**Background**

A group of science centres wants a dual-arm domed service robot that meets visitors, hands them exhibits and clears low tables. Their own workshop will assemble and maintain it with hand tools, a drill press and a hoist, and will buy in the rest. They need 20 robots a year.

**Goals**

- Two arms, each carrying 3.5 kg at the tool flange (gripper included) in any pose, with joints turning at 180°/s.
- Reach of at least 600 mm from shoulder joint to flange with the tool pointing down, over tables 450 mm high.
- A gripper on each arm for objects up to 75 mm across, gripping with at least 25 N and keeping its hold if power fails.
- A head under a clear dome that turns towards the speaker and appears to be held by nothing.
- Travel at 1 m/s, a stop within 0.6 m on level floor, and 1:12 ramps.
- A 90-minute session on one charge.

**Constraints**

- Indoor use among children: it must notice people at ankle height on every side. There must be no outside cables and no tipping with both loaded arms stretched the same way.
- Body without arms at most 800 mm wide, 700 mm deep and 1,100 mm high. Total mass at most 130 kg.
- 48 V battery supply, 1,600 W at most. One person must be able to change the battery without lifting the robot.
- Tool flange to ISO 9409-1-50-4-M6 with an M12 socket. Emergency stop in a 22.3 mm panel hole to IEC 60947-5-1.
- Parts cost of about €30,000 a robot, with no more than €25,000 spent on tooling in all.

**Design reasoning**

**What a stretched arm asks**

The hardest case is an arm held level at full length. Shoulder to elbow is 289 mm and elbow to wrist 351 mm. The wrist's 76 mm offset brings the reach to 717 mm with the tool down. With the wrist stretched out too, the flange can be 764 mm out, where the payload alone asks 3.5 × 9.81 × 0.764 = 26 N m. With the arm's own weight I estimate 65 N m at the shoulder, 34 at the elbow and 9 at the wrist pitch, all still to be tested.

The shoulder joints sit 583 mm above the floor, 133 mm over the table. Higher shoulders would ease reaching but raise about 30 kg of arms.

**Three joint sizes, six axes**

Planetary gears would be cheaper, but 0.1° of backlash is 1.3 mm at 717 mm. I choose 100:1 strain wave reducers with crossed roller bearings, which also carry the overhung load. Three sizes serve all twelve joints:

| Joints | Motor | Rated / peak | Needed |
|---|---|---|---|
| J1, J2 | 0.86 N m | 64 / 107 N m | 65 |
| J3, J4 | 0.51 N m | 38 / 70 N m | 34 |
| J5, J6 | 0.22 N m | 16 / 37 N m | 9 |

Rated torque is motor torque × 100 × 0.75. J4 only turns the wrist's short lever and J6 only what sits off the tool axis, so both have room. At 180°/s the motors run at 3,000 rpm. The brakes hold 90, 55 and 20 N m at the output: above the load, and below the gear's peak. Friction in the gear adds to that, so whether they slip before the gear suffers is to be tested.

Stretched sideways, an arm puts about 110 N m on its foot. Five M5 screws on a 110 mm circle then see at most 4 × 110 / (5 × 0.11) = 800 N each, well inside their preload of about 7 kN at class 8.8.

**Wires through the middle**

Outside hoses would snag on visitors. Each joint is hollow: a 12 mm steel tube with a 9 mm bore turns with the output and carries three wires. A loose coil of four turns in a cup beyond the tube takes up one turn either way. J5 turns half a turn either way at most, and makes do with a clamp. A plug at every joint lets one link be changed alone.

**Cranked links that a cutter cannot hollow**

The links bend round their neighbours so that the joints can fold. Their insides cannot be reached from the ends by a cutter, and welded tubes would need a jig for every angle. I cast them in A356 with sand cores and 3.8 mm walls, then machine only the seats and holes. Patterns for five shapes, used 40 times a year each, should fit the tooling limit; dies would not. The bright bands between links are turned from 7075, and dowels and radial screws carry the torque.

**A grip that stays shut**

Sliding jaws need long clean guides. Two parallelograms with 55 mm links need only pins, and keep the fingertips parallel over 84 mm. An M6 lead screw pulls both cranks through a brass nut. At 150 N on the nut, the weakest point of the stroke gives 32 N a finger before friction. The thread's lead angle is about 3.4°, so it does not run back without power. Cheeks are milled from 6061, links and fingers from 7075.

**Weight low and to the rear**

Both arms can reach forward together. The chassis is therefore a 10 mm steel plate of about 19 kg. In aluminium it would weigh a third of that, and the mass limit leaves room for the steel. The 14.5 kg battery lies with its centre 140 mm behind the axle, worth 20 N m against the arms. Above it, aluminium plates stand on 40 mm extruded posts.

**Wheels that follow a ramp**

Six unsprung swivel casters stand near the chassis edge and give the widest base. Fixed drive wheels between them would hang about 9 mm clear at the foot of a 1:12 ramp. Each hub wheel instead trails on a hinged steel cradle: 150 mm of lever swinging 4.6° gives 12 mm each way. The spring pushes with 23 mm × 7.5 N/mm = 172 N, which is 92 N at the tyre. With the weight of wheel and cradle that makes about 140 N. A stiffer spring would brake harder but unload the casters that keep the robot upright.

Climbing takes 105 × 9.81 / 12 = 86 N, or 3.7 N m a wheel against 15 rated. At 1 m/s, 15 N m is 176 W of the motor's 250.

**A head with nothing holding it**

A clear post with a servo would be simpler, but it shows. A bought levitation module holds a magnet disc 49 mm above itself, turns it and feeds its lights without wires. Its lift is estimated at 9.6 N against a head of about 8 N, so the printed saucer has 1.5 mm walls. Without power the head drops 21.5 mm onto a dished hub. The acrylic dome stands in a groove, gripped by foam tape. With the tape alone a child could lift it off and get fingers between the magnets. Five M4 screws therefore pass through its wall into lugs of the collar, one in each petal, and only a hex key frees it.

**A skin for twenty a year**

Injection moulds for shells this size would use up the tooling money. The body is four ABS half shells, formed at 3 mm over simple moulds and trimmed. Bezels, vents, flank panels and collar are printed in PA12; lit and clear shoulder pieces are printed in resin. Neither needs tooling.

**Seeing ankles, and stopping**

One scanner cannot see through the robot. Four look out through low slots: front and rear at 41.5 mm above the floor, the sides at 51.5 mm. Safety edges run all round the foot of the body: one on the bumper, and one on the rim round the rear and both flanks. Scanners, edges and stop button open a safety relay, which drops two contactors in series; all brakes then close. Each arm has its own 48 to 24 V converter.

**Order of assembly and service**

Joints are built and tested as cartridges, then screwed into their links. The chassis gets its lower posts, casters, wheels and scanners; shelf and yoke follow, then flank panels, shoulders, top plate and shells. The arms are hung last, each by three radial M5 screws. For the battery, two outside screws free the rear skirt. Strap, two stops and plug come off, and the pack slides out over the chassis.

**Check against the brief**

- Body: met, 722 × 594 × 978 mm over the safety edges. The shoulder castings span at least 812 mm, and the elbows 1,247 mm with the arms folded for driving, so doors need care.
- Mass: met by estimate, 105 kg; weigh the first robot.
- Reach and table height: met, about 700 mm with the fingertips on a 450 mm table.
- Payload: to be tested at full stretch, with an eye on the motors' heat. Lifting there asks J1 and J2 for about 65 N m against 64 rated, but only while the arm passes level, and well under the peak. Holding still asks less, since a standing gear takes no share of the motor's torque: 65 / 100 = 0.65 N m of its 0.86.
- Joint speed: 180°/s by rating; to be tested loaded.
- Gripper: opening met at 84 mm between the pads. The heels at their foot stand 74 mm apart, so a 75 mm object goes in 32 mm deep at most. Force is 32 N before friction, and holding without power follows from the thread; both to be tested.
- Head: to be tested; the lift margin is small.
- Travel: speed met by rating. Stopping on level floor is estimated at 0.57 m against the 0.6 allowed, to be tested. The cradle's pivot lies 75 mm up and 150 mm ahead of the axle, so braking forward takes half its own force off the tyre's load. A friction of 0.5 then gives 2 × 140 × 0.5 / 1.25 = 112 N, and 105 × 1² / (2 × 112) = 0.47 m, plus 0.1 m of response. Where the springs relax, the ramp needs tyre friction of about 0.36 before that lever counts, and with it 0.31 going up and 0.44 coming down, also to be tested. With a friction of 0.5 there, only 86 × 0.5 / (0.36 × 1.25) − 86 = 10 N is left for braking downhill. The computer, which feels the slope, holds the robot to 0.5 m/s on the way down, but even that takes 105 × 0.5² / (2 × 10) = 1.3 m of braking. Before release the pivot must come lower, or the robot must go down backwards, where the lever adds load.
- Tipping: to be tested. I estimate 53 N m in hand before a caster lifts forward. Braking takes 43 and a stop of both falling arms 48. Together they would lift the rear casters for a moment, but not reach the 114 N m that tips the robot. That is too thin among children. An interlock therefore lets the wheels turn only with both arms folded before the chest, and keeps them folded on ramps, which leaves 48 against 53. The safety relay gives the wheel drive its torque only while both arm controllers report their arms folded. No robot is released before this has been tried with loaded arms. All this is for arms stretched forward. The rear casters give a lever of only 195 mm against 217 in front, so the sums for backward and sideways must still be done, or the arms barred from there.
- People on every side: missed by sight close in. Four narrow wedges, up to 263 mm from the skirt, stay unseen, and touch has to serve there. Edges at front and rear alone would leave the flanks bare, so the rear one runs on round both, for 9 mm more in width. Each start, turns included, moves the edges at no more than 0.03 m/s for the first 0.3 m. A touch then stops the robot in about 3 mm, nearly all of it in 0.1 s of response. Of the edge's 8 mm that leaves 5 for closing its contact and for the squeezed rubber; to be tested. The folded arms have no such edge, and their elbows stand about 262 mm outside it, so a standing child may meet an arm first. That is still open: a narrower fold, or a stop when a joint is pushed, has to be worked out before release.
- Session: 1,440 Wh at about 700 W gives two hours; to be tested.
- Supply: 48 V met; the 1,600 W limit is to be tested, since the 40 A fuse passes 1,920 W and only the controllers hold the draw below that.
- Battery change, inside cables and stop button (in a 22.3 mm hole): met. The socket is met on the 75 mm flange, and still open on one of 63 mm.
- Flange: missed in its outside, which is 75 mm, not the standard's 63 mm; met in screw circle, pilot and dowel. The front must be turned down to 63 mm, and the room left for the M12 socket has to be worked out first; the model still has the 75 mm front.
- Cost: not costed, neither the parts at €30,000 nor the tooling at €25,000; both have to be added up from quotes before ordering. Formed shells, prints and sand castings serve it.

Smaller compromises remain. The motor housings' screw holes come within 0.8 mm of the seal seat.  Chassis and upper arm edges must be broken by hand.

design.py (build123d, millimetres) builds the pieces and their assembly, and ends with product, the parts list, where each made piece names the folder of its shop programs. Its other words: bodies: what moves as one, the first standing still; joins: how the copies of a body hold; joints: a tree, each at 0 in the pose drawn; stops: copies that meet at the end of a range; loops: pins that close a linkage; couples: gears, screws, belts and cables; rolls: how it runs on the floor; springs: their two ends; cables: drawn only; order: each copy with the way it comes from, and how far; show: about six seconds of the product at work; along: threaded on before the wire is fixed; yearly: how many are made in a year; spec: the ratings, loads, sizes and flows of such a product; drives: what moves each axis; tools: tool points with their payload. Part 1 of 5:

FILE: design.py
import functools
import math
from collections import defaultdict, namedtuple

from build123d import *


# ---------------------------------------------------------------- arm axes
SHOULDER_X, SHOULDER_Y, SHOULDER_Z, SHOULDER_YAW = 357, -88, 583, 20
FOOT_TO_SHOULDER = 267
UPPER_ARM, ELBOW_OFFSET = 284.5, 53.5
FOREARM, FOREARM_OFFSET = 342.5, 77.5
WRIST_OFFSET, WRIST_TO_FLANGE = 76, 97
SIDES = {"right": -1, "left": 1}
POSE = {"right": (-31.5, 12.5, -32.5, -124.5, -10, -86), "left": (16.5, 11.5, -35.5, 140, -9, 54.5)}
LIMITS = ((-360, 360), (-118, 120), (-225, 11), (-360, 360), (-97, 180), (-360, 360))
JOINT_SPEED, REDUCTION, FLANGE_PAYLOAD, GRIPPER_KG = 180, 100, 3.5, 0.8
# Rated and peak torque after the gearing, N m. Rated is the lesser of the motor's continuous torque through the gear (75 % efficient) and the gear's permissible average torque.
TORQUES = {"Large": (64, 107), "Medium": (38, 70), "Small": (16, 37)}
BRAKES = {"Large": (0.9, 5), "Medium": (0.55, 4), "Small": (0.2, 3)}  # N m and watts: each holds the loaded arm, and slips under its gear's peak torque
WHEEL_TORQUE, HEAD_TORQUE, HEAD_SPEED = (15, 30), (0.005, 0.01), 90
GRIP_THRUST, GRIP_SPEED = (150, 330), 33  # N and mm/s at the nut: 0.09 and 0.2 N m, 2000 rpm, on an M6 thread

# ---------------------------------------------------------------- fits and threads
FIT, MILLED_FIT, GLUE, SEAM, LEAD = 0.04, 0.1, 0.1, 0.5, 0.5
PIN_PRESS, BEARING_PRESS, BEARING_BOND, BEARING_FLOAT = 0.02, 0.01, 0.03, 0.2  # a pressed pin's hole is reamed small; bearings sit on m5 and are bonded outside
DOWEL_PLAY, DOWEL_SEAT = 0.05, 5  # a dowel is pressed so deep into one piece, and slips into the other
PITCH = {2: 0.4, 2.5: 0.45, 3: 0.5, 4: 0.7, 5: 0.8, 6: 1, 8: 1.25, 12: 1.75}
CLEARANCE = {2.5: 2.9, 3: 3.4, 4: 4.5, 5: 5.5, 6: 6.6, 8: 9}
CAP_HEAD = {2.5: 4.5, 3: 5.5, 4: 7, 5: 8.5, 6: 10, 8: 13}
KEY = {2.5: 2, 3: 2.5, 4: 3, 5: 4, 6: 5, 8: 6}
SUNK_HEAD, SUNK_BELOW = 2.24, 0.2  # ISO 10642
RADIAL_SCREW, PILLAR_H, INSERT_D, INSERT_L = {5: "Sunk screw M5x12", 4: "Sunk screw M4x10"}, 8, 5, 8
TAPPING_PILOT, TAPPING_DEPTH = 2.4, 7.5

# ---------------------------------------------------------------- joint cartridges; z = 0 is the face of the link that carries the motor
Size = namedtuple("Size", "name d band spigot radial radial_at gear circle bolt sink cup out_circle out_bolt stator stack rotor")
LARGE = Size("Large", 98, 42, 88, 5, 11, 90, 82, 4, 12, 54, 40, 5, 68, 26, 38)  # J1 and J2
MEDIUM = Size("Medium", 86, 43, 76, 5, 11, 79, 72, 3, 10, 46, 34, 4, 60, 22, 33)  # J3 and J4
SMALL = Size("Small", 75, 35, 66, 4, 6, 68, 61, 3, 0, 44, 30, 3, 50, 14, 28)  # J5 and J6
JOINT_SIZES = (LARGE, LARGE, MEDIUM, MEDIUM, SMALL, SMALL)
BOLTS, RADIALS, BAND_GAP, SKIRT_ROOM = 6, 3, 0.5, 1.5
HOUSING_FLANGE, HOUSING_WALL, HOUSING_BACK, SEAL_CORD, SEAL_LIP = 3, 2, 6, 2, 0.7
GEAR_FLANGE, OUTPUT_BACK, OUTPUT_FACE, WEB, PILOT = 8, 13, 20, 4, 20
BEARING_BORE, BEARING_D, BEARING_W, BEARING_LIP = 17, 26, 5, 23.5  # 6803
SHAFT_BORE, SHAFT_END, SHAFT_FLAT, ROTOR_SEAT, ROTOR_COLLAR, WAVE_W = 13, 16, 7.4, 19.5, 22, 5
TUBE_D, TUBE_BORE, TUBE_HEAD, TUBE_HEAD_T, TUBE_SEAL_W, GROMMET_T = 12, 9, 16, 1.5, 2, 1.5
BRAKE_D, BRAKE_T, SPACER_T, SPACER_D, SPACER_BORE, SPACER_LUG, THERMAL_PAD_T = 50, 9, 5.5, 39, 32, 7, 0.25
RING_D, RING_T, RING_HUB, RING_H, RING_GAP, READ_AT = 30, 1.2, 20, 4, 1.3, 11.25  # nonius rings of 32 pole pairs, set 0.4 over their reading chips
RING_SCREW, RING_SCREW_L, RING_SCREW_Z, RING_SCREW_ANGLE = 2, 4, 2.6, 210
BOARD_T, DRIVE_BOARD_D, DRIVE_BOARD_BORE, STACK_CIRCLE, STACK_SCREW = 1.6, 52, 14, 44, 2.5
LEAD_WAY_R, LEAD_WAY_D, LEAD_WAY_ANGLE = 21, 5.5, 180  # for the motor's and the brake's leads
# The drive board's plugs and screw terminals: angle and radius. The ring lugs of the trunk's two lengths share one terminal for each pole.
BUS_IN, MINUS_TERMINAL, PLUS_TERMINAL, BUS_OUT, HAND_TERMINAL, BRAKE_PLUG = ((angle, 22.3) for angle in (22, 45, 67, 87, 105, 157))
MOTOR_TERMINALS = [(angle, 23) for angle in (270, 300, 330)]
TRUNK_HOLE, MOTOR_HOLE, BOARD_TERMINAL_H, PLUG_D, PLUG_H = 4.2, 3.5, 7, 18, 12  # plated holes, for terminals M3 and M2.5
TRUNK_PAD, MOTOR_PAD, PAD_GAP = 6, 4.5, 0.7
SLEEVE_D, SLEEVE_H, SPIDER_T, SPIDER_D, SPIDER_BORE, SPIDER_ARM = 5, 6, 1.5, 23, 16, 6  # the cable bracket over the board
CLAMP_ANGLE, CLAMP_IN, CLAMP_EDGE, CLAMP_W, CLAMP_WALL, CLAMP_SLOT, CLAMP_WIRES_Z = 66, 8.5, 13, 10, 1, (7.8, 2.4), 11
# Beyond the wire tube the wires lie in a loose coil, which winds up or opens as the joint turns: the cup round it, and the coil's radius
Cup = namedtuple("Cup", "name d height screw_at coil")
CUP, SMALL_CUP = Cup("Loop cup", 58, 32, 24.5, 18.5), Cup("Small loop cup", 38.5, 22, 15, 11.5)
JOINT_CUPS, CUP_WALL, CUP_LID, CUP_LUG, CUP_LUG_T, COIL_TURNS = (CUP, CUP, CUP, CUP, None, SMALL_CUP), 1.2, 2, 6.6, 2.5, 4
KEY_ANGLE, SPIGOT_KEY_ANGLE = 30, 60  # the dowels stand between the screws

# ---------------------------------------------------------------- foot, cast links and tool flange
FOOT_FLANGE_D, FOOT_FLANGE_T, FOOT_CIRCLE, FOOT_BOLTS, FOOT_PILOT, FOOT_BORE, FOOT_DOWEL_AT = 126, 10, 110, 5, 50, 40, 180
LINK_WALL, RIM_DEPTH, RIM_THREAD, SPIGOT_WALL, SPIGOT_ROOT = 3.8, 14, 9.5, 7, 4
J1_SHOULDER, J2_FACE, J3_FACE, J4_FACE, J5_FACE, J6_FACE = -114, 31, 24, -128, -15, -35
J1_FACE = J1_SHOULDER - LARGE.band
J2_SHOULDER, J3_SHOULDER, J5_SHOULDER = J2_FACE + LARGE.band, J3_FACE + MEDIUM.band, J5_FACE + BAND_GAP
J4_SHOULDER = FOREARM + J4_FACE - MEDIUM.band
FOOT_LENGTH = FOOT_TO_SHOULDER + J1_FACE - FOOT_FLANGE_T
SCREW_CLOCKING, MOTOR_CLOCKING = (-25, -15, 8, 0, 0, 20), (0, 120, 180, 0, 0, 240)
STUB = -85
STUB_HEADING = math.degrees(math.atan2(FOREARM_OFFSET, STUB))
ELBOW_BACK, ELBOW_ROUND, ELBOW_BLEND = -63, 28, 6
WRIST_BACK, WRIST_ROUND, WRIST_CAP_D, WRIST_CAP_Y, WRIST_CAP_T = 35, 13, 42, 26.5, 4
CAP_CORD, CAP_SEAT, CAP_RIM, CAP_LEDGE = 1, 40.4, 1.6, 2  # an O-ring 40 x 1 under its rim holds the cap
CAP_LEAD, CAP_BORE_LEAD, CAP_LEAD_ANGLE, CAP_LEAD_ROUND = 1, 1.3, 20, 1  # the ring's lead-ins on the cap and in the link, ISO 3601-2
# A row is one section: x, z and heading of its plane; two opposite points (along the heading, y); its width; how full it is at either point.
SHOULDER_ROWS = [
    (0, J1_SHOULDER, 0, 0, 49, 0, -49, 98, 2, 2), (0, -104, 0, 0, 49, 0, -49, 98, 2, 2), (0, -78, 0, 0, 44, 0, -47, 90, 2, 2),
    (0, 0, 0, -55, 28, -44, -51, 86, 2, 2), (0, 0, 0, -50, 24, 0, -58, 92, 2, 2.3), (0, 0, 0, -49, 24, 43, -57, 95, 2, 2.4),
    (0, 0, 0, -49, 26, 49, 0, 98, 2, 2), (0, 0, 0, -49, 28, 49, 22, 98, 2, 2), (0, 0, 0, -49, J2_FACE, 49, J2_FACE, 98, 2, 2)]
UPPER_ARM_ROWS = [
    (0, 0, 0, 49, J2_SHOULDER, -49, J2_SHOULDER, 98, 2, 2), (0, 0, 0, 49, 75, -49, 78, 98, 2, 2), (0, 0, 0, 49, 78, -48, 119, 96, 2, 2.3),
    (0, 0, 0, 53, 79, 20, 121, 92, 2.4, 2.3), (0, 0, 0, 61, 79, 70, 122, 88, 2.8, 2.3), (0, 0, 0, 66, 79, 149, 123, 86, 2.4, 2.4),
    (0, 0, 0, 66, 66, 151, 66, 86, 2, 2), (0, 0, 0, 66, 20, 151, 54, 86, 2, 2), (0, 0, 0, 66, -42, 152, 45, 85, 2.3, 2),
    (0, 0, 0, 128, -43, 163, 43, 84, 2, 2), (0, 0, 0, 190, -44, 188, 41, 82, 2, 2), (0, 246, 18, 0, -48, 0, 32, 80, 2, 2),
    (30, 272, 50, 0, -50, 0, 16, 74, 2, 2), (ELBOW_OFFSET, UPPER_ARM, 60, 0, -50, 0, 8, 68, 2, 2)]
ELBOW_ROWS = [
    (0, 0, STUB_HEADING, 43, J3_SHOULDER, -43, J3_SHOULDER, 86, 2, 2), (0, 0, STUB_HEADING, 43, 69, -43, 71, 86, 2, 2),
    (0, 0, STUB_HEADING, 43, 71, -41, 105, 84, 2, 2.2), (0, 0, STUB_HEADING, 50, 72, 18, 105, 81, 2.4, 2.2),
    (0, 0, STUB_HEADING, 66, 72, 85, 104, 78, 2.8, 2.2), (FOREARM_OFFSET, STUB, STUB_HEADING, -39, 72, 40, 102, 78, 2.4, 2.2),
    (FOREARM_OFFSET, STUB, 150, -39, 58, 40, 60, 79, 2, 2), (FOREARM_OFFSET, STUB, 172, -39, 40, 40, 50, 79, 2, 2),
    (FOREARM_OFFSET, STUB, 180, -40, 10, 40, 45, 81, 2, 2), (FOREARM_OFFSET, STUB, 180, -40, -42, 40, 43, 85, 2.2, 2),
    (FOREARM_OFFSET, STUB, 180, 12, -43, 41, 43, 86, 2, 2), (FOREARM_OFFSET, STUB, 180, 35, -43, 42, 43, 86, 2, 2),
    (FOREARM_OFFSET, J4_FACE, 180, 0, -43, 0, 43, 86, 2, 2)]
FOREARM_ROWS = [
    (0, J4_SHOULDER, 0, 0, 43, 0, -43, 86, 2, 2), (0, 158, 0, 0, 43, 0, -43, 86, 2, 2), (0, 0, 0, 129, 42, 141, -43, 86, 2, 2),
    (0, 0, 0, 124, -4, 126, -51, 84, 2.2, 2), (0, 0, 0, 107, -36, 104, -66, 76, 2.8, 2.3), (0, 0, 0, 78, -43, 76, -73, 71, 3.2, 2.5),
    (0, 0, 0, 50, -38, 42, -73, 71, 3.2, 2.6), (0, 0, 0, 38, -29, -6, -73, 73, 2.4, 2.5), (0, 0, 0, 37.5, -23, -37.5, -72, 75, 2, 2.25),
    (0, 0, 0, 37.5, -19, -37.5, -32, 75, 2, 2), (0, 0, 0, 37.5, -17, -37.5, -21, 75, 2, 2), (0, 0, 0, 37.5, J5_FACE, -37.5, J5_FACE, 75, 2, 2)]
WRIST_ROWS = [
    (0, 0, 90, 37.5, J5_SHOULDER, -37.5, J5_SHOULDER, 75, 2, 2), (0, 0, 90, 37.5, -13, -37.5, 4, 75, 2, 2), (0, 0, 90, 37.5, -12, -37, 27, 75, 2, 3.2),
    (0, 0, 90, 39, -11.5, 0, 27, 73, 2.4, 3.8), (0, 0, 90, 44, -11, 32, 28, 66, 2.6, 3.4), (0, 0, 90, 56, -11, 54, 33, 62, 2.4, 2.6),
    (0, 0, 90, WRIST_OFFSET, -11, WRIST_OFFSET, 36.8, 56, 2.2, 2)]
FLANGE_T, FLANGE_ROOM, FLANGE_WALL = WRIST_TO_FLANGE + J6_FACE - SMALL.band, 40, 8
TOOL_CIRCLE, TOOL_PILOT, TOOL_BOLT, TOOL_DOWEL, TOOL_CABLE = 50, 31.5, 6, 6, 6  # ISO 9409-1-50-4-M6
TOOL_THREAD, TOOL_DOWEL_DEPTH, TOOL_CABLE_DEPTH = 11, 7, 21
TOOL_SOCKET_Z, TOOL_SOCKET_SEAT, TOOL_SOCKET_W, TOOL_SOCKET_D = -14, 35, 22, 12  # IEC 61076-2-101, M12
TOOL_SOCKET_T, TOOL_SOCKET_SCREWS = 5, [(7.5, 8.5), (-7.5, -8.5)]
NOTCH_W, NOTCH_L, NOTCH_DEPTH, NOTCH_ANGLE = 8, 4.5, 2, 20  # two notches at the seam, to prise the flange off

# ---------------------------------------------------------------- gripper; z = 0 is the tool flange, the fingers open along y
ADAPTER_D, ADAPTER_T, ADAPTER_PILOT = 74, 5, 3
LUG_Y, LUG_Z, LUG_W, LUG_T, LUG_TOP = 25, 11, 12, 16, 17
PALM_FOOT, PALM_WIDE, PALM_WIDE_Z, PALM_TOP, PALM_CORNER = 42, 49.5, 80, 102, 14
CHEEK_T, CHEEK_FLOOR, COVER_T, COVER_ROUND = 19.5, 18, 12.5, 3
DIMPLE_D, DIMPLE_Z, DIMPLE_FLOOR = 18, 27, 43.5  # a round recess across the cheeks' seam, on the side of the tool socket
CHEEK_WEB, COVER_WALL, COVER_BOSS, COVER_SEAT, COVER_THREAD = 11, 2, 9, 1, 7
COVER_SCREWS = [(side * y, z) for y, z in ((33, 24.5), (41, 51), (41, 69)) for side in (1, -1)]
BRIDGE_Y, BRIDGE_Z, BRIDGE_HALF, BRIDGE_FOOT = 4.5, 94, 9, 82
GRIP_BOARD, GRIP_BOARD_Z, GRIP_BOARD_HOLES, GRIP_PLUG_Y, GRIP_WAY_W = (50, 44), 64, (42, 36), 8, 34
CRANK_PIVOT, GUIDE_PIVOT, LINK_REACH, CRANK_KNEE = (35, 57), (20, 72), (35.5, 42), (43, 21)
CRANK_T, CRANK_W, GUIDE_T, GUIDE_W, FINGER_T, PIN, RUNNING, SIDE_PLAY = 10, 12, 5, 10, 17.6, 4, 4.05, 0.2
TAIL_ANGLE, TAIL_LENGTH, TAIL_W, NUT_PIN_Y, NUT_T, NUT_H, NUT_WEB = 165, 28, 10, 13, 17, 11, 5
GRIP_MOTOR_D, GRIP_MOTOR_L, GRIP_MOTOR_CIRCLE, LEAD_SCREW, LEAD_SCREW_TOP = 35, 27, 22, 6, 74
POST_IN, POST_OUT, POST_TOP, TIP_FOOT, TIP_TOP, TIP_W, TIP_SCREWS = 50, 57, 149, 121, 159, 24, (131, 143)
GRIP_HALF, PAD_T, HEEL_Y, HEEL_H, TOOL_POINT = 42, 1.5, 37, 6, 150

# ---------------------------------------------------------------- body
# Height, half width and half depth of the bell
BELL = [(0, 352, 288), (90, 355, 290), (180, 345, 283), (270, 329, 272), (360, 308, 259), (450, 281, 245), (540, 250, 230), (630, 219, 216),
        (675, 205, 205), (720, 191, 191)]
SHELL_WALL, RIM_FOOT, SKIRT_FOOT = 3, 19, 37
WAIST, DIP, DIP_TOP, DIP_FOOT, DIP_ROUND, TRIM_W, TRIM_PROUD, FLANK_TRIM_PROUD = 276, 241, 103, 71, 14, 4.5, 2, 6
SCALLOPS, SCALLOP_Z, SCALLOP_RISE = 5, 691, 12
CHEST_HALF, CHEST_FOOT, CHEST_BEZEL, CHEST_T = 55, 457, 6, 2
DISPLAY_Y, DISPLAY_Z, DISPLAY_TILT, DISPLAY_W, DISPLAY_H = -206, 565, 12, 100, 165  # it shines through the smoked chest panel
WINDOW_W, WINDOW_H, WINDOW_Z, WINDOW_Y, WINDOW_T = 92, 31, 292, -259, 2
RECESS_W, RECESS_H, RECESS_Z, RECESS_R = 116, 66, 285, 30
SLOT_HALF, SLOT_TOP, SLOT_SLANT, BUMPER_HALF = 102, 46, 8, 262
SCANNER_WINDOW_R, SCANNER_WINDOW_Y, SCANNER_WINDOW_H, SCANNER_WINDOW_ARC = 426, -287.75, 16, 32
RIM_A, RIM_B, RIM_W, RIM_LUG_IN = 353, 289, 12, 30
RIM_LUGS, BUMPER_LUGS, RIM_FILLET = (-25, 35, 78, 102, 145, 205), (-47, -60, -120, -133), 6
EDGE_T, EDGE_LEAD_X, EDGE_LEAD_D = 8, -45, 4  # the safety edges stand proud of the skirts
# A tongue leads a knock on bumper or rim past the scanner's head, to a strut under the chassis
TONGUE_W, TONGUE_HOLE, STRUT_Y, STRUT_L, STRUT_HOLES, STRUT_THREAD = 70, 50, -160, 50, (44, 28), 14
FLANK, FLANK_ROUND, FLANK_PROUD = [(-52, -37), (27, -378), (104, -378), (69, -37)], 12, 1.5  # round the J1 axis: backward, up
LAP_W, LAP_T, LAP_PLAY = 7, 2, 0.4  # the flank panels' lips, behind the edges of shells and skirts
VENT_HALF, VENT_TOP = 70, 70
VENT_T, VENT_SLOT = 5, (132, 10)  # the side scanner looks out through the vent's slot
BUTTON_Y, BUTTON_Z, BUTTON_SEAT, PANEL_HOLE = -8, 225, 338, 22.3  # IEC 60947-5-1 panel hole
LOWER_RIBS, UPPER_RIBS, RIB_T, RIB_IN, RIB_TOP = (-29, 13), (-29, -6), 4, 262, 490  # they pass a blow on the stop button or the flank to the shelf
SOCKET_R, SOCKET_WALL, SOCKET_FLOOR, SOCKET_COLLAR, SOCKET_SCREW_AT, SOCKET_PROUD, SOCKET_GAP = 79.5, 2.5, -178, 24, -195, 1.5, 1.5
COWL_END, COWL_BORE, COWL_WALL, COWL_LIP = -96, 102, 2, 4
LIGHT_RING_D, LIGHT_RING_BORE, LIGHT_RING_CIRCLE, LIGHT_RING_LIFT, LIGHT_PADS, EYE_PADS = 152, 108, 130, 6, (210, 71), (240, 71)
PAD_PITCH, LIGHT_WAY, BUSH_WALL = 4.2, 14, 0.7
GRILLE_Z, GRILLE_SLOTS, GRILLE_PITCH, GRILLE_W, GRILLE_H = 430, 5, 18, 130, 8  # at the back
SERVICE_Z, SERVICE_W, SERVICE_H, SERVICE_Y, SERVICE_PITCH = 393, 160, 48, 223, 116  # at the back
RELEASE_D, RELEASE_HOLE, RELEASE_PITCH, RELEASE_DEPTH = 12, 12.2, 20, 28  # the brake releases on the service panel
SWITCH_BODY, SWITCH_DEPTH = 45, 43

# ---------------------------------------------------------------- collar, dome and head
DOME_R, DOME_TOP, DOME_FOOT, DOME_WALL, DOME_DRAFT = 182, 978, 670, 3, 1.2
TAPE_T, TAPE_W, TAPE_SQUEEZE = 2, 6, 0.6  # foam round the dome's foot
# Screws hold the dome to a lug on each petal; the lug's bounds are given from its screw: down, across and outward
DOME_SCREW_ANGLE, DOME_SCREW_DROP, DOME_PLAY, DOME_LUG = 33, 114, 0.2, (-6, 9, -5, 5, -14, 0)
DECK_Z, DECK_T, DECK_FLAT, DECK_BORE, DECK_SCREW_R, DECK_SCREW_ANGLE = 671, 3, 78, 25, 150, 31
DECK_SLOTS, DECK_SLOT_STEP, DECK_SLOT_W, DECK_SLOT_IN, DECK_SLOT_OUT = 11, 5, 4, 112, 168
HUB_D, HUB_TOP = 58, 686
HUB_SEAT, HUB_DISH = 30, 1
SAUCER_R, SAUCER_TOP, SAUCER_RIM_TOP, SAUCER_RIM_FOOT, SAUCER_FOOT, SAUCER_WAIST, SAUCER_WALL = 142, 827, 783, 759, 707, 4, 1.5
GLOW_TILT, GLOW_R, SAUCER_HUB_R, RAYS, RAY_W, RAY_IN, RAY_OUT, PADS, PAD_R, PAD_AT = 13, 76, 33, 72, 2, 81, 134, 4, 22, 132
EYE_D, VISOR_W, VISOR_H = 20, 92, 15
# The levitator's ring magnet, 190 x 100 x 10, lies on the top plate and lifts 9.6 N at the float's height; its steering coils hang under it
LEVITATOR_D, LEVITATOR_TOP, LEVITATOR_CIRCLE, LEVITATOR_FLANGE, COILS_D, LEVITATOR_H, FLOAT_D, FLOAT_T, FLOAT_Z = 196, 667, 210, 3, 96, 60, 80, 12, 716
STRIP_W, STRIP_T, STRIP_LEAD = 8, 2, (60, 122)  # the collar's light, round the levitator

CHASSIS_Z, CHASSIS_T, CHASSIS_A, CHASSIS_B = 97, 10, 338, 274
SHELF_Z, SHELF_T, SHELF_A, SHELF_B = 325, 8, 300, 250
YOKE_Z, YOKE_T, YOKE_L, YOKE_W, TOP_Z, TOP_T, TOP_R = 507, 10, 290, 250, 649, 6, 162
CHASSIS_TOP, SHELF_TOP, YOKE_TOP, TOP_TOP = CHASSIS_Z + CHASSIS_T, SHELF_Z + SHELF_T, YOKE_Z + YOKE_T, TOP_Z + TOP_T
ARM_PAD_W, ARM_PAD_T, ARM_PAD_SCREW, ARM_PAD_THREAD, ARM_PAD_DOWEL, FOOT_DOWEL_HOLE = 130, 15, 30, 17, 52, 5.1
POST, POST_WALL, POST_CORE, POST_BORE, POST_THREAD, LOWER_POSTS, UPPER_POSTS = 40, 3, 15, 6.5, 20, (200, 135), (120, 103)
WHEEL_D, WHEEL_W, TRACK, AXLE_D, WHEEL_SPEED = 170, 55, 520, 16, 1000
BLOCK_L, BLOCK_W, BLOCK_H, BLOCK_X, BLOCK_SCREW, BLOCK_THREAD = 70, 44, 38, 204, 24, 19
# The robot stands on six rigid casters. Each drive wheel trails on a sprung cradle of its own, which presses it on the floor with 140 N, and follows the floor 12 up and down.
CRADLE_Z, CRADLE_T, CRADLE_SWING = 55, 8, 4.6
CRADLE_OUTLINE = [(99, -174), (159, -174), (159, -120), (226, -88), (226, 40), (178, 40), (99, -110)]
CRADLE_TOP = CRADLE_Z + CRADLE_T
LUGS_X, PIVOT_Y, PIVOT_Z, PIVOT_PIN, PIVOT_BUSH = (110, 148), -150, 75, 10, 12
PIVOT_W, PIVOT_L, PIVOT_RIM, PIVOT_SCREW, PIVOT_THREAD = 20, 44, 9, 14, 14
SPRING_AT, SPRING_D, SPRING_WIRE, SPRING_COILS, SPRING_FREE, SPRING_L, SPRING_TRAVEL = (205, -70), 32, 3, 4.5, 57, CHASSIS_Z - CRADLE_TOP, 7.5  # 7.5 N/mm
GUIDE_COLLAR, GUIDE_STEM, GUIDE_HOLE, STOP_WASHER_D, STOP_WASHER_T = 24, 14, 18, 24, 2
Caster = namedtuple("Caster", "name d width trail height stem at")
CASTER_HEIGHT = 72
CASTERS = FRONT_CASTER, SIDE_CASTER, REAR_CASTER = [Caster(name, 50, 20, 12, CASTER_HEIGHT, CHASSIS_TOP - CASTER_HEIGHT, at)
                                                    for name, at in (("Front", (85, -229)), ("Side", (240, -135)), ("Rear", (150, 207)))]
CASTER_STEM, CASTER_HOLE, RISER_D, RISER_H = 12, 13, 36, CHASSIS_Z - CASTER_HEIGHT
# The battery lies behind the axle, against the arms' weight, and slides out under the rear shell
BATTERY, BATTERY_Y, BATTERY_PLAY, BATTERY_PLUG, BATTERY_PLUG_Z = (330, 175, 160), 140, 1, (40, 22, 30), 78
STRAP_Y, STRAP_W, STRAP_T, STRAP_FOOT, CUSHION_T, CUSHION_GAP, CUSHION_L = 175, 30, 2, 24, 6, 4, 300
END_STOP, END_STOP_PITCH, SIDE_STOP_Y, FRONT_STOP_X, REAR_STOP_X = (20, 60, 10), 40, 82, 100, 55
SCANNER_Y, SCANNER_W, SCANNER_HOLES, SCAN_Z = -252, 50, [(x, y) for x in (-18, 18) for y in (-10, 18)], (SKIRT_FOOT + SLOT_TOP) / 2
SIDE_SCANNER_X, SEAT, SEAT_Y, SEAT_HOLES, SEAT_WAY = 322, (100, 48, 6), 6, [(x, y) for x in (-40, 40) for y in (-2, 20)], (0, 4)
REAR_SEAT_Y, REAR_HEAD_Y, REAR_BOSS_W, REAR_ACCESS = 246, 262, 16, 9  # the rear skirt is screwed from outside
SHELL_LUG_R, SHELL_LUG_W, SHELL_LUG_T, SHELL_LUG_FOOT, FRONT_LUGS, REAR_LUGS = 154, 16, 6, 638, (239, 301), (65, 115)  # under slots of the collar
BRACKET_HALF, BRACKET_T, BRACKET_H, BRACKET_SCREW_X, SKIRT_SCREW_Y, SHELL_SCREW_Y = 160, 10, 32, 130, 238, 213
FLANK_SCREWS = [(282, -38), (286, 6)]
HANGER_T, HANGER_FOOT, HANGER_SCREW_X, CAMERA_Y, CAMERA_PITCH = 2, 26, 30, -225, 45
POWER_BOARD, POWER_BOARD_AT, POWER_BOARD_HOLES, POWER_PLUG_GRID = (140, 64), (0, 165), (130, 54), (20, 30)
FAN, FAN_T, FAN_PITCH, FAN_AT = 80, 25, 71.5, (-205, 55)
CHASSIS_WAYS, SHELF_WAYS, YOKE_WAY, WAY_D = [(-165, -75), (165, -75), (-130, -198), (-110, 8)], [(-140, 0), (140, 0), (-110, 165), (110, 165), (-110, -165), (110, -165)], 90, 36
# A bought unit on ears: its length, width and height, where it stands, and on which plate
Unit = namedtuple("Unit", "size places level")
EAR, EAR_T, TERMINAL_H = 12, 3, 5
UNITS = {
    "Wheel drive": Unit((126, 90, 32), [(0, -170)], CHASSIS_TOP),
    "Arm converter": Unit((106, 96, 46), [(-70, -75), (70, -75)], CHASSIS_TOP),
    "Fuse block": Unit((76, 36, 30), [(0, 15)], CHASSIS_TOP),
    "Arm controller": Unit((170, 68, 130), [(0, -40), (0, 40)], SHELF_TOP),
    "Computer": Unit((126, 76, 54), [(0, -160)], SHELF_TOP),
    "Logic converter": Unit((56, 70, 32), [(-205, -55)], SHELF_TOP),
    "Safety relay": Unit((76, 45, 100), [(205, 60)], SHELF_TOP),
    "Contactor": Unit((50, 46, 60), [(210, -70), (45, -98)], SHELF_TOP),
    "Precharge relay": Unit((50, 40, 30), [(-45, -98)], SHELF_TOP),
    "Charge relay": Unit((50, 40, 30), [(-45, 104)], SHELF_TOP),
    "Release supply": Unit((60, 50, 50), [(45, 104)], SHELF_TOP),
    "Brake chopper": Unit((40, 50, 34), [(220, 0)], SHELF_TOP),
    "Speaker": Unit((60, 40, 30), [(0, -85)], YOKE_TOP),
    "Network switch": Unit((90, 56, 26), [(0, 90)], YOKE_TOP),
}


# ================================================================ features that many pieces share
UP = (Align.CENTER, Align.CENTER, Align.MIN)
DOWN = (Align.CENTER, Align.CENTER, Align.MAX)
FLIP, ABOUT = Rot(180, 0, 0), Rot(0, 0, 180)
FAR = 500


def toward(angle, length=1):
    """The point at that angle and distance from the origin."""
    return length * math.cos(math.radians(angle)), length * math.sin(math.radians(angle))


def ring_of(circle, count, first=0):
    return [toward(first + 360 * k / count, circle / 2) for k in range(count)]


def corners(x, y):
    return [(-x, -y), (x, -y), (x, y), (-x, y)]


def along_x(x, y, z, way=1):
    return Plane((x, y, z), x_dir=(0, way, 0), z_dir=(way, 0, 0)).location


def along_y(x, y, z, way=1):
    return Plane((x, y, z), x_dir=(1, 0, 0), z_dir=(0, way, 0)).location


def downward(x, y, z):
    return Pos(x, y, z) * FLIP


def half_section(*profile):
    """The face that is revolved about z, from its corners (diameter, z)."""
    return Face(Wire.make_polygon([(d / 2, 0, z) for d, z in profile]))


def turned(*profile):
    return Solid.revolve(half_section(*profile), 360, Axis.Z)


def sleeve(inner, outer, z0, z1):
    return turned((inner, z0), (outer, z0), (outer, z1), (inner, z1))


def slab(x0, x1, y0, y1, z0, z1):
    return Solid.make_box(x1 - x0, y1 - y0, z1 - z0, Plane((x0, y0, z0)))


def drill(places, d, depth):
    """Holes that go down from each place."""
    with Locations(*places):
        Cylinder(d / 2, depth, align=DOWN, mode=Mode.SUBTRACT)


def tap(places, d, depth):
    """Blind threads, with the core hole two pitches deeper."""
    drill(places, d, depth)
    drill(places, d - PITCH[d], depth + 2 * PITCH[d])


def seat_dowel(places, d):
    """Blind holes for pressed dowels, reamed short of the drilled floor."""
    drill(places, d - PIN_PRESS, DOWEL_SEAT + 0.5)
    drill(places, d - 0.2, DOWEL_SEAT + 1.5)


def countersink(places, d, depth):
    head = SUNK_HEAD * d + 2 * SUNK_BELOW
    with Locations(*places):
        add(turned((0, 1), (head + 2, 1), (CLEARANCE[d], (CLEARANCE[d] - head) / 2), (CLEARANCE[d], -depth), (0, -depth)), mode=Mode.SUBTRACT)


def on_level(points, z):
    return [Pos(x, y, z) for x, y in points]


def under_level(points, z):
    return [downward(x, y, z) for x, y in points]


def cage(rows, wall):
    """For each row the twelve control points of its section, drawn in by the wall."""
    ways = [Vector(toward(row[2])[1], 0, toward(row[2])[0]) for row in rows]
    across = [Vector(0, 1, 0).cross(way) for way in ways]
    rails = [[Vector(row[0], row[k + 1], row[1]) + way * row[k] for row, way in zip(rows, ways)] for k in (3, 5)]
    rings = []
    for i, row in enumerate(rows):
        span, points = (rails[1][i] - rails[0][i]).normalized(), []
        for rail, inward in zip(rails, (span, -span)):
            normals = [across[i].cross(rail[k + 1] - rail[k]).normalized() for k in (i - 1, i)] if 0 < i < len(rows) - 1 else [inward, inward]
            before, after = (n * math.copysign(1, n.dot(inward)) for n in normals)
            points.append(rail[i] + (before + after) * (wall / (1 + before.dot(after))))
        middle, half, side = (points[0] + points[1]) / 2, (points[0] - points[1]) / 2, across[i] * (row[7] / 2 - wall)
        a, b = ((2 ** (3 - 1 / full) - 4) / 3 for full in row[8:])
        rings.append([middle + half * u + side * v for u, v in (
            (1, 0), (1, a), (a, 1), (0, 1), (-b, 1), (-1, b), (-1, 0), (-1, -b), (-b, -1), (0, -1), (a, -1), (1, -a))])
    return rings


def flowing(rows, wall=0):
    """A smooth link along its rows, rounded off at each of them; with a wall, the room inside it."""
    rings = cage(rows, wall)
    between = [rings[0], *([(p + q) / 2 for p, q in zip(a, b)] for a, b in zip(rings[1:-2], rings[2:-1])), rings[-1]]
    quarters = [[(3 * q + k) % 12 for k in range(4)] for q in range(4)]
    faces = [Face.make_bezier_surface([[ring[k] for k in quarter] for ring in bay]) for bay in zip(between, rings[1:-1], between[1:]) for quarter in quarters]
    caps = [Face(Wire([Edge.make_bezier(*(ring[k] for k in quarter)) for quarter in quarters])) for ring in (rings[0], rings[-1])]
    return Solid(Shell(faces + caps))


# ================================================================ standard parts
def hex_socket(d, top, depth):
    with BuildSketch(Plane.XY.offset(top)) as sketch:
        RegularPolygon(d / 2, 6, major_radius=False)
    extrude(sketch.sketch, -depth, mode=Mode.SUBTRACT)


def shank(d, length):
    return (d, 0.12 * d - length), (0.78 * d, -length), (0, -length)


def cap_screw(d, length):
    """ISO 4762"""
    with BuildPart() as part:
        revolve(half_section((0, d), (0.9 * CAP_HEAD[d], d), (CAP_HEAD[d], 0.9 * d), (CAP_HEAD[d], 0), (d, 0), *shank(d, length)))
        hex_socket(KEY[d], d, 0.55 * d)
    return part.part


def sunk_screw(d, length):
    """ISO 10642"""
    with BuildPart() as part:
        revolve(half_section((0, 0), (SUNK_HEAD * d, 0), (d, (1 - SUNK_HEAD) * d / 2), *shank(d, length)))
        hex_socket(0.62 * d, 0, 0.44 * d)
    return part.part


def button_screw(d, length):
    """ISO 7380"""
    with BuildPart() as part:
        revolve(half_section((0, 0.55 * d), (0.77 * d, 0.55 * d), (1.72 * d, 0.22 * d), (1.9 * d, 0.08 * d), (1.9 * d, 0), (d, 0), *shank(d, length)))
        hex_socket(0.62 * d, 0.55 * d, 0.35 * d)
    return part.part


def set_screw(d, length):
    """ISO 4026"""
    with BuildPart() as part:
        revolve(half_section((0, 0), (d, 0), *shank(d, length)))
        hex_socket(d / 2, 0, d / 2)
    return part.part


def tapping_screw(d, length):
    with BuildPart() as part:
        revolve(half_section((0, 0.83 * d), (1.24 * d, 0.83 * d), (1.9 * d, 0.48 * d), (1.9 * d, 0), (d, 0), (d, 0.8 * d - length), (0.2 * d, -length), (0, -length)))
    return part.part


def dowel(d, length):
    """ISO 2338"""
    with BuildPart() as part:
        Cylinder(d / 2, length, align=UP)
        chamfer(part.edges().filter_by(GeomType.CIRCLE), d / 10)
    return part.part


def pillar(d, length):
    """A hexagon spacer with a stud below z = 0 and a thread in its top."""
    with BuildPart() as part:
        with BuildSketch():
            RegularPolygon(0.9 * d, 6, major_radius=False)
        extrude(amount=length)
        Cylinder(d / 2, pillar_stud(d), align=DOWN)
        drill([Pos(0, 0, length)], d, pillar_thread(d, length))
    return part.part


def pillar_stud(d):
    return d + 3


def pillar_thread(d, length):
    return min(2.5 * d, length - 2)


def make_insert():
    """A knurled brass bush M4, from z = 0 down."""
    with BuildPart() as part:
        revolve(half_section((4, 0), (INSERT_D, 0), (INSERT_D, -INSERT_L), (4, -INSERT_L)))
    return part.part


def o_ring(bore, cord):
    with BuildPart() as part:
        Torus((bore + cord) / 2, cord / 2)
    return part.part


def cable_bush(hole, length):
    """It lines a hole from z = 0 down."""
    with BuildPart() as part:
        Cylinder((hole - GLUE) / 2, length, align=DOWN)
        drill([Pos(0, 0, 0)], hole - 2 * BUSH_WALL, length)
    return part.part


def make_tube_grommet():
    """Its rounded mouth keeps the wires off the edge of the wire tube."""
    bore = TUBE_BORE - 2 * BUSH_WALL
    with BuildPart() as part:
        revolve(half_section((bore, -5), (TUBE_BORE - GLUE, -5), (TUBE_BORE - GLUE, 0), (TUBE_D - GLUE, 0), (TUBE_D - GLUE, GROMMET_T), (bore, GROMMET_T)))
        fillet(part.edges().filter_by(GeomType.CIRCLE).group_by(Axis.Z)[-1].sort_by(SortBy.RADIUS)[0], 1.4)
    return part.part


def make_angled_plug():
    """Socket and plug; the socket's shank is bonded in a loop cup, or at J5 in the head of the wire tube."""
    with BuildPart() as part:
        revolve(half_section((0, 2), (TUBE_BORE - 1.4, 2), (TUBE_BORE - 1.4, -5), (TUBE_BORE - GLUE, -5), (TUBE_BORE - GLUE, 0), (PLUG_D, 0), (PLUG_D, PLUG_H - 1),
                             (PLUG_D - 2, PLUG_H), (0, PLUG_H)))
        add(slab(PLUG_D / 2 - 1, PLUG_D, -PLUG_D, PLUG_D, 2, PLUG_H), mode=Mode.SUBTRACT)
    return part.part


def make_bearing_inner_ring():
    with BuildPart() as part:
        revolve(half_section((BEARING_BORE, 0), (19.9, 0), (19.9, BEARING_W), (BEARING_BORE, BEARING_W)))
    return part.part


def make_bearing_outer_ring():
    with BuildPart() as part:
        revolve(half_section((23.1, 0), (BEARING_D, 0), (BEARING_D, BEARING_W), (23.1, BEARING_W), (23.1, BEARING_W - 0.3), (20, BEARING_W - 0.3), (20, 0.3), (23.1, 0.3)))
    return part.part


# ================================================================ joint cartridges
Stack = namedtuple("Stack", "front_bearing motor_front motor_back wall back brake_back board output_ring")


def stack_of(size):
    """The levels of a cartridge, from the reducer's back to the output's encoder."""
    motor_front = -size.sink - 1
    wall = motor_front - size.stack - 1
    back = wall - HOUSING_BACK
    board = back - BRAKE_T - SPACER_T - THERMAL_PAD_T
    return Stack(-size.sink, motor_front, wall + 1, wall, back, back - BRAKE_T, board, board - BOARD_T - RING_GAP)


def bore_of(size):
    return size.stator + 2 * HOUSING_WALL


def skirt_of(size):
    return size.gear + SKIRT_ROOM


def seal_seat(size):
    return skirt_of(size) - 1.75 * SEAL_CORD


def spigot_length(size):
    return size.band - OUTPUT_FACE - WEB - BAND_GAP


def radial_places(size, d):
    """Where the screws that hold a spigot enter the diameter d, from the link's shoulder; z points outward."""
    return [Rot(0, 0, 360 * k / RADIALS) * Pos(d / 2, 0, -size.radial_at) * Rot(0, 90, 0) for k in range(RADIALS)]


def ring_key(size, clocking=0):
    """The dowel that clocks a reducer and its motor in a link's mouth."""
    return toward(KEY_ANGLE + clocking, size.circle / 2)


def output_key(size):
    """The dowel that takes a reducer's torque into the band. It is pressed into the band and slips into the reducer, whose bearing takes no press."""
    return toward(KEY_ANGLE, size.out_circle / 2)


def spigot_key(size):
    """The dowel that takes it from the band into the next link."""
    return toward(SPIGOT_KEY_ANGLE, (size.spigot - SPIGOT_WALL - 0.5) / 2)


STACK_SCREWS = ring_of(STACK_CIRCLE, 3)
LEAD_WAY = toward(LEAD_WAY_ANGLE, LEAD_WAY_R)


def flatted_bore(z0, z1):
    """The hole of a part that sits on one of the rotor shaft's flatted ends."""
    with BuildSketch(Plane.XY.offset(z0)) as sketch:
        Circle(SHAFT_END / 2)
        split(bisect_by=Plane.YZ.offset(SHAFT_FLAT + FIT), keep=Keep.BOTTOM)
    extrude(sketch.sketch, z1 - z0, mode=Mode.SUBTRACT)

def housing_profile(size):
    at, outer, seat = stack_of(size), bore_of(size) - FIT, seal_seat(size)
    race, floor = BEARING_D + BEARING_BOND, at.wall - BEARING_W - BEARING_FLOAT
    outside = [(outer - 2 * LEAD, at.back), (outer, at.back + LEAD), (outer, 0), (size.gear, 0), (size.gear, SEAL_LIP), (seat, SEAL_LIP), (seat, HOUSING_FLANGE)]
    inside = [(size.stator + 2 * LEAD, HOUSING_FLANGE), (size.stator, HOUSING_FLANGE - LEAD), (size.stator, at.motor_back), (size.stator - 3, at.motor_back),
              (size.stator - 3, at.wall), (race + 2 * LEAD, at.wall), (race, at.wall - LEAD), (race, floor), (BEARING_LIP, floor), (BEARING_LIP, at.back)]
    return outside, inside


def motor_housing(size):
    at = stack_of(size)
    outside, inside = housing_profile(size)
    with BuildPart() as part:
        revolve(half_section(*outside, *inside))
        drill(on_level(ring_of(size.circle, BOLTS), HOUSING_FLANGE), CLEARANCE[size.bolt], HOUSING_FLANGE)
        drill(on_level([ring_key(size)], HOUSING_FLANGE), size.bolt + DOWEL_PLAY, HOUSING_FLANGE)
        drill(under_level(STACK_SCREWS, at.back), STACK_SCREW, HOUSING_BACK)
        drill(under_level([LEAD_WAY], at.back), LEAD_WAY_D, at.motor_back - at.back)
    return part.part


def shaft_ends(size):
    at = stack_of(size)
    return at.front_bearing + BEARING_W + WAVE_W + 0.5, at.board + RING_GAP


def shaft_profile(size):
    """The rotor shaft's outside, from the wave generator's seat to the encoder's."""
    at, (nose, tail), end, seat = stack_of(size), shaft_ends(size), SHAFT_END - FIT, BEARING_BORE + BEARING_PRESS
    front, rear, collar = at.front_bearing + BEARING_W + 0.5, at.wall - BEARING_W, at.motor_back + 2
    return [(end - 0.6, nose), (end, nose - 0.3), (end, front), (seat, front - LEAD), (seat, at.front_bearing),
            (ROTOR_SEAT - FIT, at.front_bearing), (ROTOR_SEAT - FIT, collar), (ROTOR_COLLAR, collar), (ROTOR_COLLAR, at.motor_back), (ROTOR_SEAT, at.motor_back),
            (ROTOR_SEAT, at.wall), (seat, at.wall), (seat, rear - 1 + LEAD), (end, rear - 1), (end, tail + 0.3), (end - 0.6, tail)]


def shaft_flats(size):
    at, (nose, tail) = stack_of(size), shaft_ends(size)
    return (nose - WAVE_W, nose), (tail, at.back)


def rotor_shaft(size):
    nose, tail = shaft_ends(size)
    with BuildPart() as part:
        revolve(half_section((SHAFT_BORE, nose), *shaft_profile(size), (SHAFT_BORE, tail)))
        for z0, z1 in shaft_flats(size):
            add(slab(SHAFT_FLAT, SHAFT_END, -SHAFT_END, SHAFT_END, z0, z1), mode=Mode.SUBTRACT)
    return part.part


def tube_profile(size, stock=0):
    """From the end on which the output's encoder ring slides, to the head. The shank is hardened under the lip seal, and ground."""
    end, head, d = stack_of(size).output_ring - RING_H, OUTPUT_FACE + WEB - 1, TUBE_D - FIT
    return [(d - 0.6, end), (d + 2 * stock, end + 0.3 + stock), (d + 2 * stock, head), (TUBE_HEAD, head), (TUBE_HEAD, head + TUBE_HEAD_T)]


def wire_tube(size):
    profile = tube_profile(size)
    with BuildPart() as part:
        revolve(half_section((TUBE_BORE, profile[0][1]), *profile, (TUBE_BORE, profile[-1][1])))
    return part.part


def band_profile(size):
    """The inside of a band: on the reducer's side, and on the next link's."""
    skirt, top = skirt_of(size), OUTPUT_FACE + WEB
    return ([(skirt + 2 * LEAD, BAND_GAP), (skirt, BAND_GAP + LEAD), (skirt, OUTPUT_FACE), (PILOT + 2 * LEAD, OUTPUT_FACE), (PILOT, OUTPUT_FACE + LEAD), (PILOT, top)],
            [(size.spigot, top), (size.spigot, size.band - LEAD), (size.spigot + 2 * LEAD, size.band)])


def band_screw_places(size):
    return [Pos(0, 0, size.band) * place for place in radial_places(size, size.d)]


def cup_screws(cup):
    return ring_of(2 * cup.screw_at, 2, 90)


def band_cup_screws(size):
    return on_level(cup_screws(SMALL_CUP if size is SMALL else CUP), OUTPUT_FACE + WEB)


def band(size):
    near, far = band_profile(size)
    with BuildPart() as part:
        revolve(half_section((size.d, BAND_GAP), *near, *far, (size.d, size.band)))
        drill(on_level(ring_of(size.out_circle, BOLTS), OUTPUT_FACE + WEB), CLEARANCE[size.out_bolt], WEB)
        drill(on_level([output_key(size)], OUTPUT_FACE + WEB), size.out_bolt - PIN_PRESS, WEB)
        drill(on_level([spigot_key(size)], OUTPUT_FACE + WEB), size.bolt + DOWEL_PLAY, WEB)
        drill(band_cup_screws(size), 3, WEB)
        countersink(band_screw_places(size), size.radial, 8)
    return part.part


def reducer_ring(size):
    """Rigid ring, input cover and the crossed roller bearing's outer race."""
    back, pilot, body, race = -size.sink, size.stator - FIT, size.circle - CAP_HEAD[size.bolt] - 2, size.cup + 0.1
    seat = BEARING_D + BEARING_BOND
    with BuildPart() as part:
        revolve(half_section(
            (seat, back), (pilot, back), (pilot, HOUSING_FLANGE), (size.gear, HOUSING_FLANGE), (size.gear, GEAR_FLANGE), (body, GEAR_FLANGE),
            (body, OUTPUT_FACE - 1), (race, OUTPUT_FACE - 1), (race, 18), (race + 4, 16), (race, 14), (race, back + BEARING_W + 0.3),
            (BEARING_LIP, back + BEARING_W + 0.3), (BEARING_LIP, back + BEARING_W), (seat, back + BEARING_W)))
        drill(on_level(ring_of(size.circle, BOLTS), GEAR_FLANGE), CLEARANCE[size.bolt], GEAR_FLANGE)
        drill(on_level([ring_key(size)], GEAR_FLANGE), size.bolt + DOWEL_PLAY, GEAR_FLANGE)
    return part.part


def reducer_output(size):
    """Flexible cup and the crossed roller bearing's inner race."""
    mouth, top = BEARING_W + 0.5 - size.sink, OUTPUT_FACE + WEB - 1
    with BuildPart() as part:
        revolve(half_section(
            (size.cup - 2, mouth), (size.cup, mouth), (size.cup, 14), (size.cup + 4, 16), (size.cup, 18), (size.cup, OUTPUT_FACE), (PILOT - FIT, OUTPUT_FACE),
            (PILOT - FIT, top), (TUBE_D, top), (TUBE_D, OUTPUT_BACK), (size.cup - 2, OUTPUT_BACK)))
        drill(on_level(ring_of(size.out_circle, BOLTS), OUTPUT_FACE), size.out_bolt, OUTPUT_FACE - OUTPUT_BACK)
        drill(on_level([output_key(size)], OUTPUT_FACE), size.out_bolt + DOWEL_PLAY, DOWEL_SEAT + 0.5)
    return part.part


def wave_generator(size):
    """Its lip seal runs on the wire tube, and keeps the gear's grease from the brake."""
    (z0, z1), cam = shaft_flats(size)[0], size.cup - 2.1
    lip = z1 + TUBE_SEAL_W
    with BuildPart() as part:
        revolve(half_section((TUBE_D, z0), (cam, z0), (cam, z1), (ROTOR_COLLAR, z1), (ROTOR_COLLAR, lip), (TUBE_D, lip)))
        flatted_bore(z0, z1 + 1)
    return part.part


def stator(size):
    """Iron and potted end windings."""
    at, bore = stack_of(size), size.rotor + 1
    with BuildPart() as part:
        revolve(half_section((bore + 2, at.motor_back), (size.stator - FIT, at.motor_back), (size.stator - FIT, at.motor_front - 2), (size.stator - 4, at.motor_front),
                             (bore + 2, at.motor_front), (bore, at.motor_front - 2), (bore, at.motor_back + 2)))
    return part.part


def rotor(size):
    at = stack_of(size)
    with BuildPart() as part:
        revolve(half_section((ROTOR_SEAT, at.motor_back + 2), (size.rotor, at.motor_back + 2), (size.rotor, at.motor_front - 2), (ROTOR_SEAT, at.motor_front - 2)))
    return part.part


def joint_seal(size):
    return o_ring(seal_seat(size), SEAL_CORD)


def make_brake_body():
    with BuildPart() as part:
        revolve(half_section((21, 0), (BRAKE_D, 0), (BRAKE_D, BRAKE_T), (21, BRAKE_T), (21, 7.2), (35, 7.2), (35, 4.8), (21, 4.8)))
        drill(on_level(STACK_SCREWS, BRAKE_T), CLEARANCE[STACK_SCREW], BRAKE_T)
        drill(on_level([LEAD_WAY], BRAKE_T), LEAD_WAY_D, BRAKE_T)
    return part.part


def make_brake_disc():
    with BuildPart() as part:
        revolve(half_section((0, 0), (20, 0), (20, 5), (34, 5), (34, 7), (20, 7), (20, BRAKE_T), (0, BRAKE_T)))
        flatted_bore(0, BRAKE_T)
    return part.part


def encoder_ring(bore):
    """Its two tracks lie on z = 0."""
    return half_section((bore, 0), (RING_D, 0), (RING_D, RING_T), (RING_HUB, RING_T), (RING_HUB, RING_H), (bore, RING_H))


def ring_screw(r):
    """In the hub of an encoder ring, at that radius; z points outward."""
    return along_x(r, 0, RING_SCREW_Z)


def make_motor_encoder_ring():
    """Its set screw bears on the shaft's flat; it is set by a depth gauge from the board spacer's face."""
    with BuildPart() as part:
        revolve(encoder_ring(0))
        flatted_bore(0, RING_H)
        drill([ring_screw(RING_HUB / 2)], RING_SCREW, RING_HUB / 2)
    return part.part


def make_output_encoder_ring():
    """It slides on the wire tube, and is clamped with a feeler between it and its chip."""
    with BuildPart() as part:
        revolve(encoder_ring(TUBE_D))
        drill([ring_screw(RING_HUB / 2)], RING_SCREW, RING_HUB / 2)
    return part.part


def spacer_outline():
    """A ring under the board's transistors, with a lug for each screw; it stays clear of the terminals' solder."""
    with BuildSketch() as sketch:
        Circle(SPACER_D / 2)
        with PolarLocations(STACK_CIRCLE / 2 - 2, len(STACK_SCREWS)):
            SlotCenterToCenter(4, SPACER_LUG)
        Circle(SPACER_BORE / 2, mode=Mode.SUBTRACT)
        with Locations(*(toward(-angle, r) for angle, r in (PLUS_TERMINAL, MINUS_TERMINAL))):
            Circle(TRUNK_PAD / 2 + PAD_GAP, mode=Mode.SUBTRACT)
        with Locations(LEAD_WAY):
            Circle(LEAD_WAY_D / 2, mode=Mode.SUBTRACT)
        with Locations(*STACK_SCREWS):
            Circle(CLEARANCE[STACK_SCREW] / 2, mode=Mode.SUBTRACT)
    return sketch.sketch


def make_board_spacer():
    """The board's heat sink: it leads the heat through the brake's body and the motor housing into the link. Both faces are milled."""
    outline = spacer_outline()
    with BuildPart() as part:
        extrude(outline, SPACER_T)
    return part.part


def make_thermal_pad():
    outline = spacer_outline()
    with BuildPart() as part:
        extrude(outline, THERMAL_PAD_T)
    return part.part


def make_drive_board():
    with BuildPart() as part:
        with BuildSketch():
            Circle(DRIVE_BOARD_D / 2)
            Circle(DRIVE_BOARD_BORE / 2, mode=Mode.SUBTRACT)
            with Locations(toward(*PLUS_TERMINAL), toward(*MINUS_TERMINAL)):
                Circle(TRUNK_HOLE / 2, mode=Mode.SUBTRACT)
            with Locations(*(toward(*terminal) for terminal in (*MOTOR_TERMINALS, HAND_TERMINAL))):
                Circle(MOTOR_HOLE / 2, mode=Mode.SUBTRACT)
            with Locations(LEAD_WAY):
                Circle(LEAD_WAY_D / 2, mode=Mode.SUBTRACT)
            with Locations(*STACK_SCREWS):
                Circle(CLEARANCE[STACK_SCREW] / 2, mode=Mode.SUBTRACT)
        extrude(amount=BOARD_T)
    return part.part


def make_stack_sleeve():
    with BuildPart() as part:
        revolve(half_section((2.7, 0), (SLEEVE_D, 0), (SLEEVE_D, SLEEVE_H), (2.7, SLEEVE_H)))
    return part.part


def make_cable_bracket():
    """It stands over the drive board, and carries the clamp that keeps twist and pull from the terminals."""
    with BuildPart() as part:
        with BuildSketch():
            Circle(SPIDER_D / 2)
            for screw in STACK_SCREWS:
                bar((0, 0), screw, SPIDER_ARM)
            with Locations(Rot(0, 0, CLAMP_ANGLE)):
                RectangleRounded(CLAMP_EDGE, CLAMP_W, 0.5, align=(Align.MIN, Align.CENTER))
            Circle(SPIDER_BORE / 2, mode=Mode.SUBTRACT)
            with Locations(*STACK_SCREWS):
                Circle(CLEARANCE[STACK_SCREW] / 2, mode=Mode.SUBTRACT)
        extrude(amount=SPIDER_T)
    return part.part


def make_cable_clamp():
    """Its claws grip the bracket's edge; z = 0 is the bracket's underside."""
    half, (width, height), wires = CLAMP_W / 2, CLAMP_SLOT, CLAMP_WIRES_Z - SLEEVE_H
    with BuildPart() as part:
        add(slab(CLAMP_IN, CLAMP_EDGE + CLAMP_WALL, -half, half, -CLAMP_WALL, wires + height / 2 + CLAMP_WALL))
        add(slab(0, CLAMP_EDGE, -half, half, 0, SPIDER_T), mode=Mode.SUBTRACT)
        add(slab(0, RING_HUB / 2 + 0.6, -half, half, -CLAMP_WALL, 0), mode=Mode.SUBTRACT)
        add(slab(0, RING_D, -width / 2, width / 2, wires - height / 2, wires + height / 2), mode=Mode.SUBTRACT)
    return part.part


def loop_cup(cup):
    """It stands on a band's web, keeps the coil of wires off the link, and carries the joint's plug."""
    bore, lid, screws = cup.d - 2 * CUP_WALL, cup.height - CUP_LID, cup_screws(cup)
    with BuildPart() as part:
        with BuildSketch():
            for x, y in screws:
                bar((x, y), (x, 2 * y), CUP_LUG)
            Circle(cup.d / 2, mode=Mode.INTERSECT)
        extrude(amount=CUP_LUG_T)
        revolve(half_section((bore, 0), (cup.d, 0), (cup.d, cup.height - 1), (cup.d - 2, cup.height), (TUBE_BORE, cup.height), (TUBE_BORE, lid), (bore, lid)))
        drill(on_level(screws, CUP_LUG_T), CLEARANCE[3], CUP_LUG_T)
        drill(on_level(screws, cup.height), CAP_HEAD[3] + 0.3, CUP_LID)
    return part.part


def make_loop_cup():
    return loop_cup(CUP)


def make_small_loop_cup():
    return loop_cup(SMALL_CUP)


def make_large_motor_housing():
    return motor_housing(LARGE)


def make_large_rotor_shaft():
    return rotor_shaft(LARGE)


def make_large_wire_tube():
    return wire_tube(LARGE)


def make_large_band():
    return band(LARGE)


def make_medium_motor_housing():
    return motor_housing(MEDIUM)


def make_medium_rotor_shaft():
    return rotor_shaft(MEDIUM)


def make_medium_wire_tube():
    return wire_tube(MEDIUM)


def make_medium_band():
    return band(MEDIUM)


def make_small_motor_housing():
    return motor_housing(SMALL)


def make_small_rotor_shaft():
    return rotor_shaft(SMALL)


def make_small_wire_tube():
    return wire_tube(SMALL)


def make_small_band():
    return band(SMALL)


# ================================================================ foot, links and tool flange
# A link's spigot stands on its shoulder and points to -z of that place; its mouth opens to +z of the other.
Ends = namedtuple("Ends", "spigot_size spigot mouth_size mouth clocking")
CLOCK = [Rot(0, 0, angle) for angle in SCREW_CLOCKING]
SHOULDER_ENDS = Ends(LARGE, Pos(0, 0, J1_SHOULDER) * CLOCK[0], LARGE, along_y(0, J2_FACE, 0), MOTOR_CLOCKING[1])
UPPER_ARM_ENDS = Ends(LARGE, along_y(0, J2_SHOULDER, 0) * CLOCK[1], MEDIUM, along_y(ELBOW_OFFSET, J3_FACE, UPPER_ARM), MOTOR_CLOCKING[2])
ELBOW_ENDS = Ends(MEDIUM, along_y(0, J3_SHOULDER, 0) * CLOCK[2], MEDIUM, downward(FOREARM_OFFSET, 0, J4_FACE), MOTOR_CLOCKING[3])
FOREARM_ENDS = Ends(MEDIUM, downward(0, 0, J4_SHOULDER) * CLOCK[3], SMALL, along_y(0, J5_FACE, 0), MOTOR_CLOCKING[4])
WRIST_ENDS = Ends(SMALL, along_y(0, J5_FACE, 0) * CLOCK[4], SMALL, downward(WRIST_OFFSET, 0, J6_FACE), MOTOR_CLOCKING[5])
SOCKET_SCREWS = [Rot(0, 0, 90 + 120 * k) * Pos(LARGE.d / 2, 0, SOCKET_SCREW_AT) * Rot(0, 90, 0) for k in range(3)]
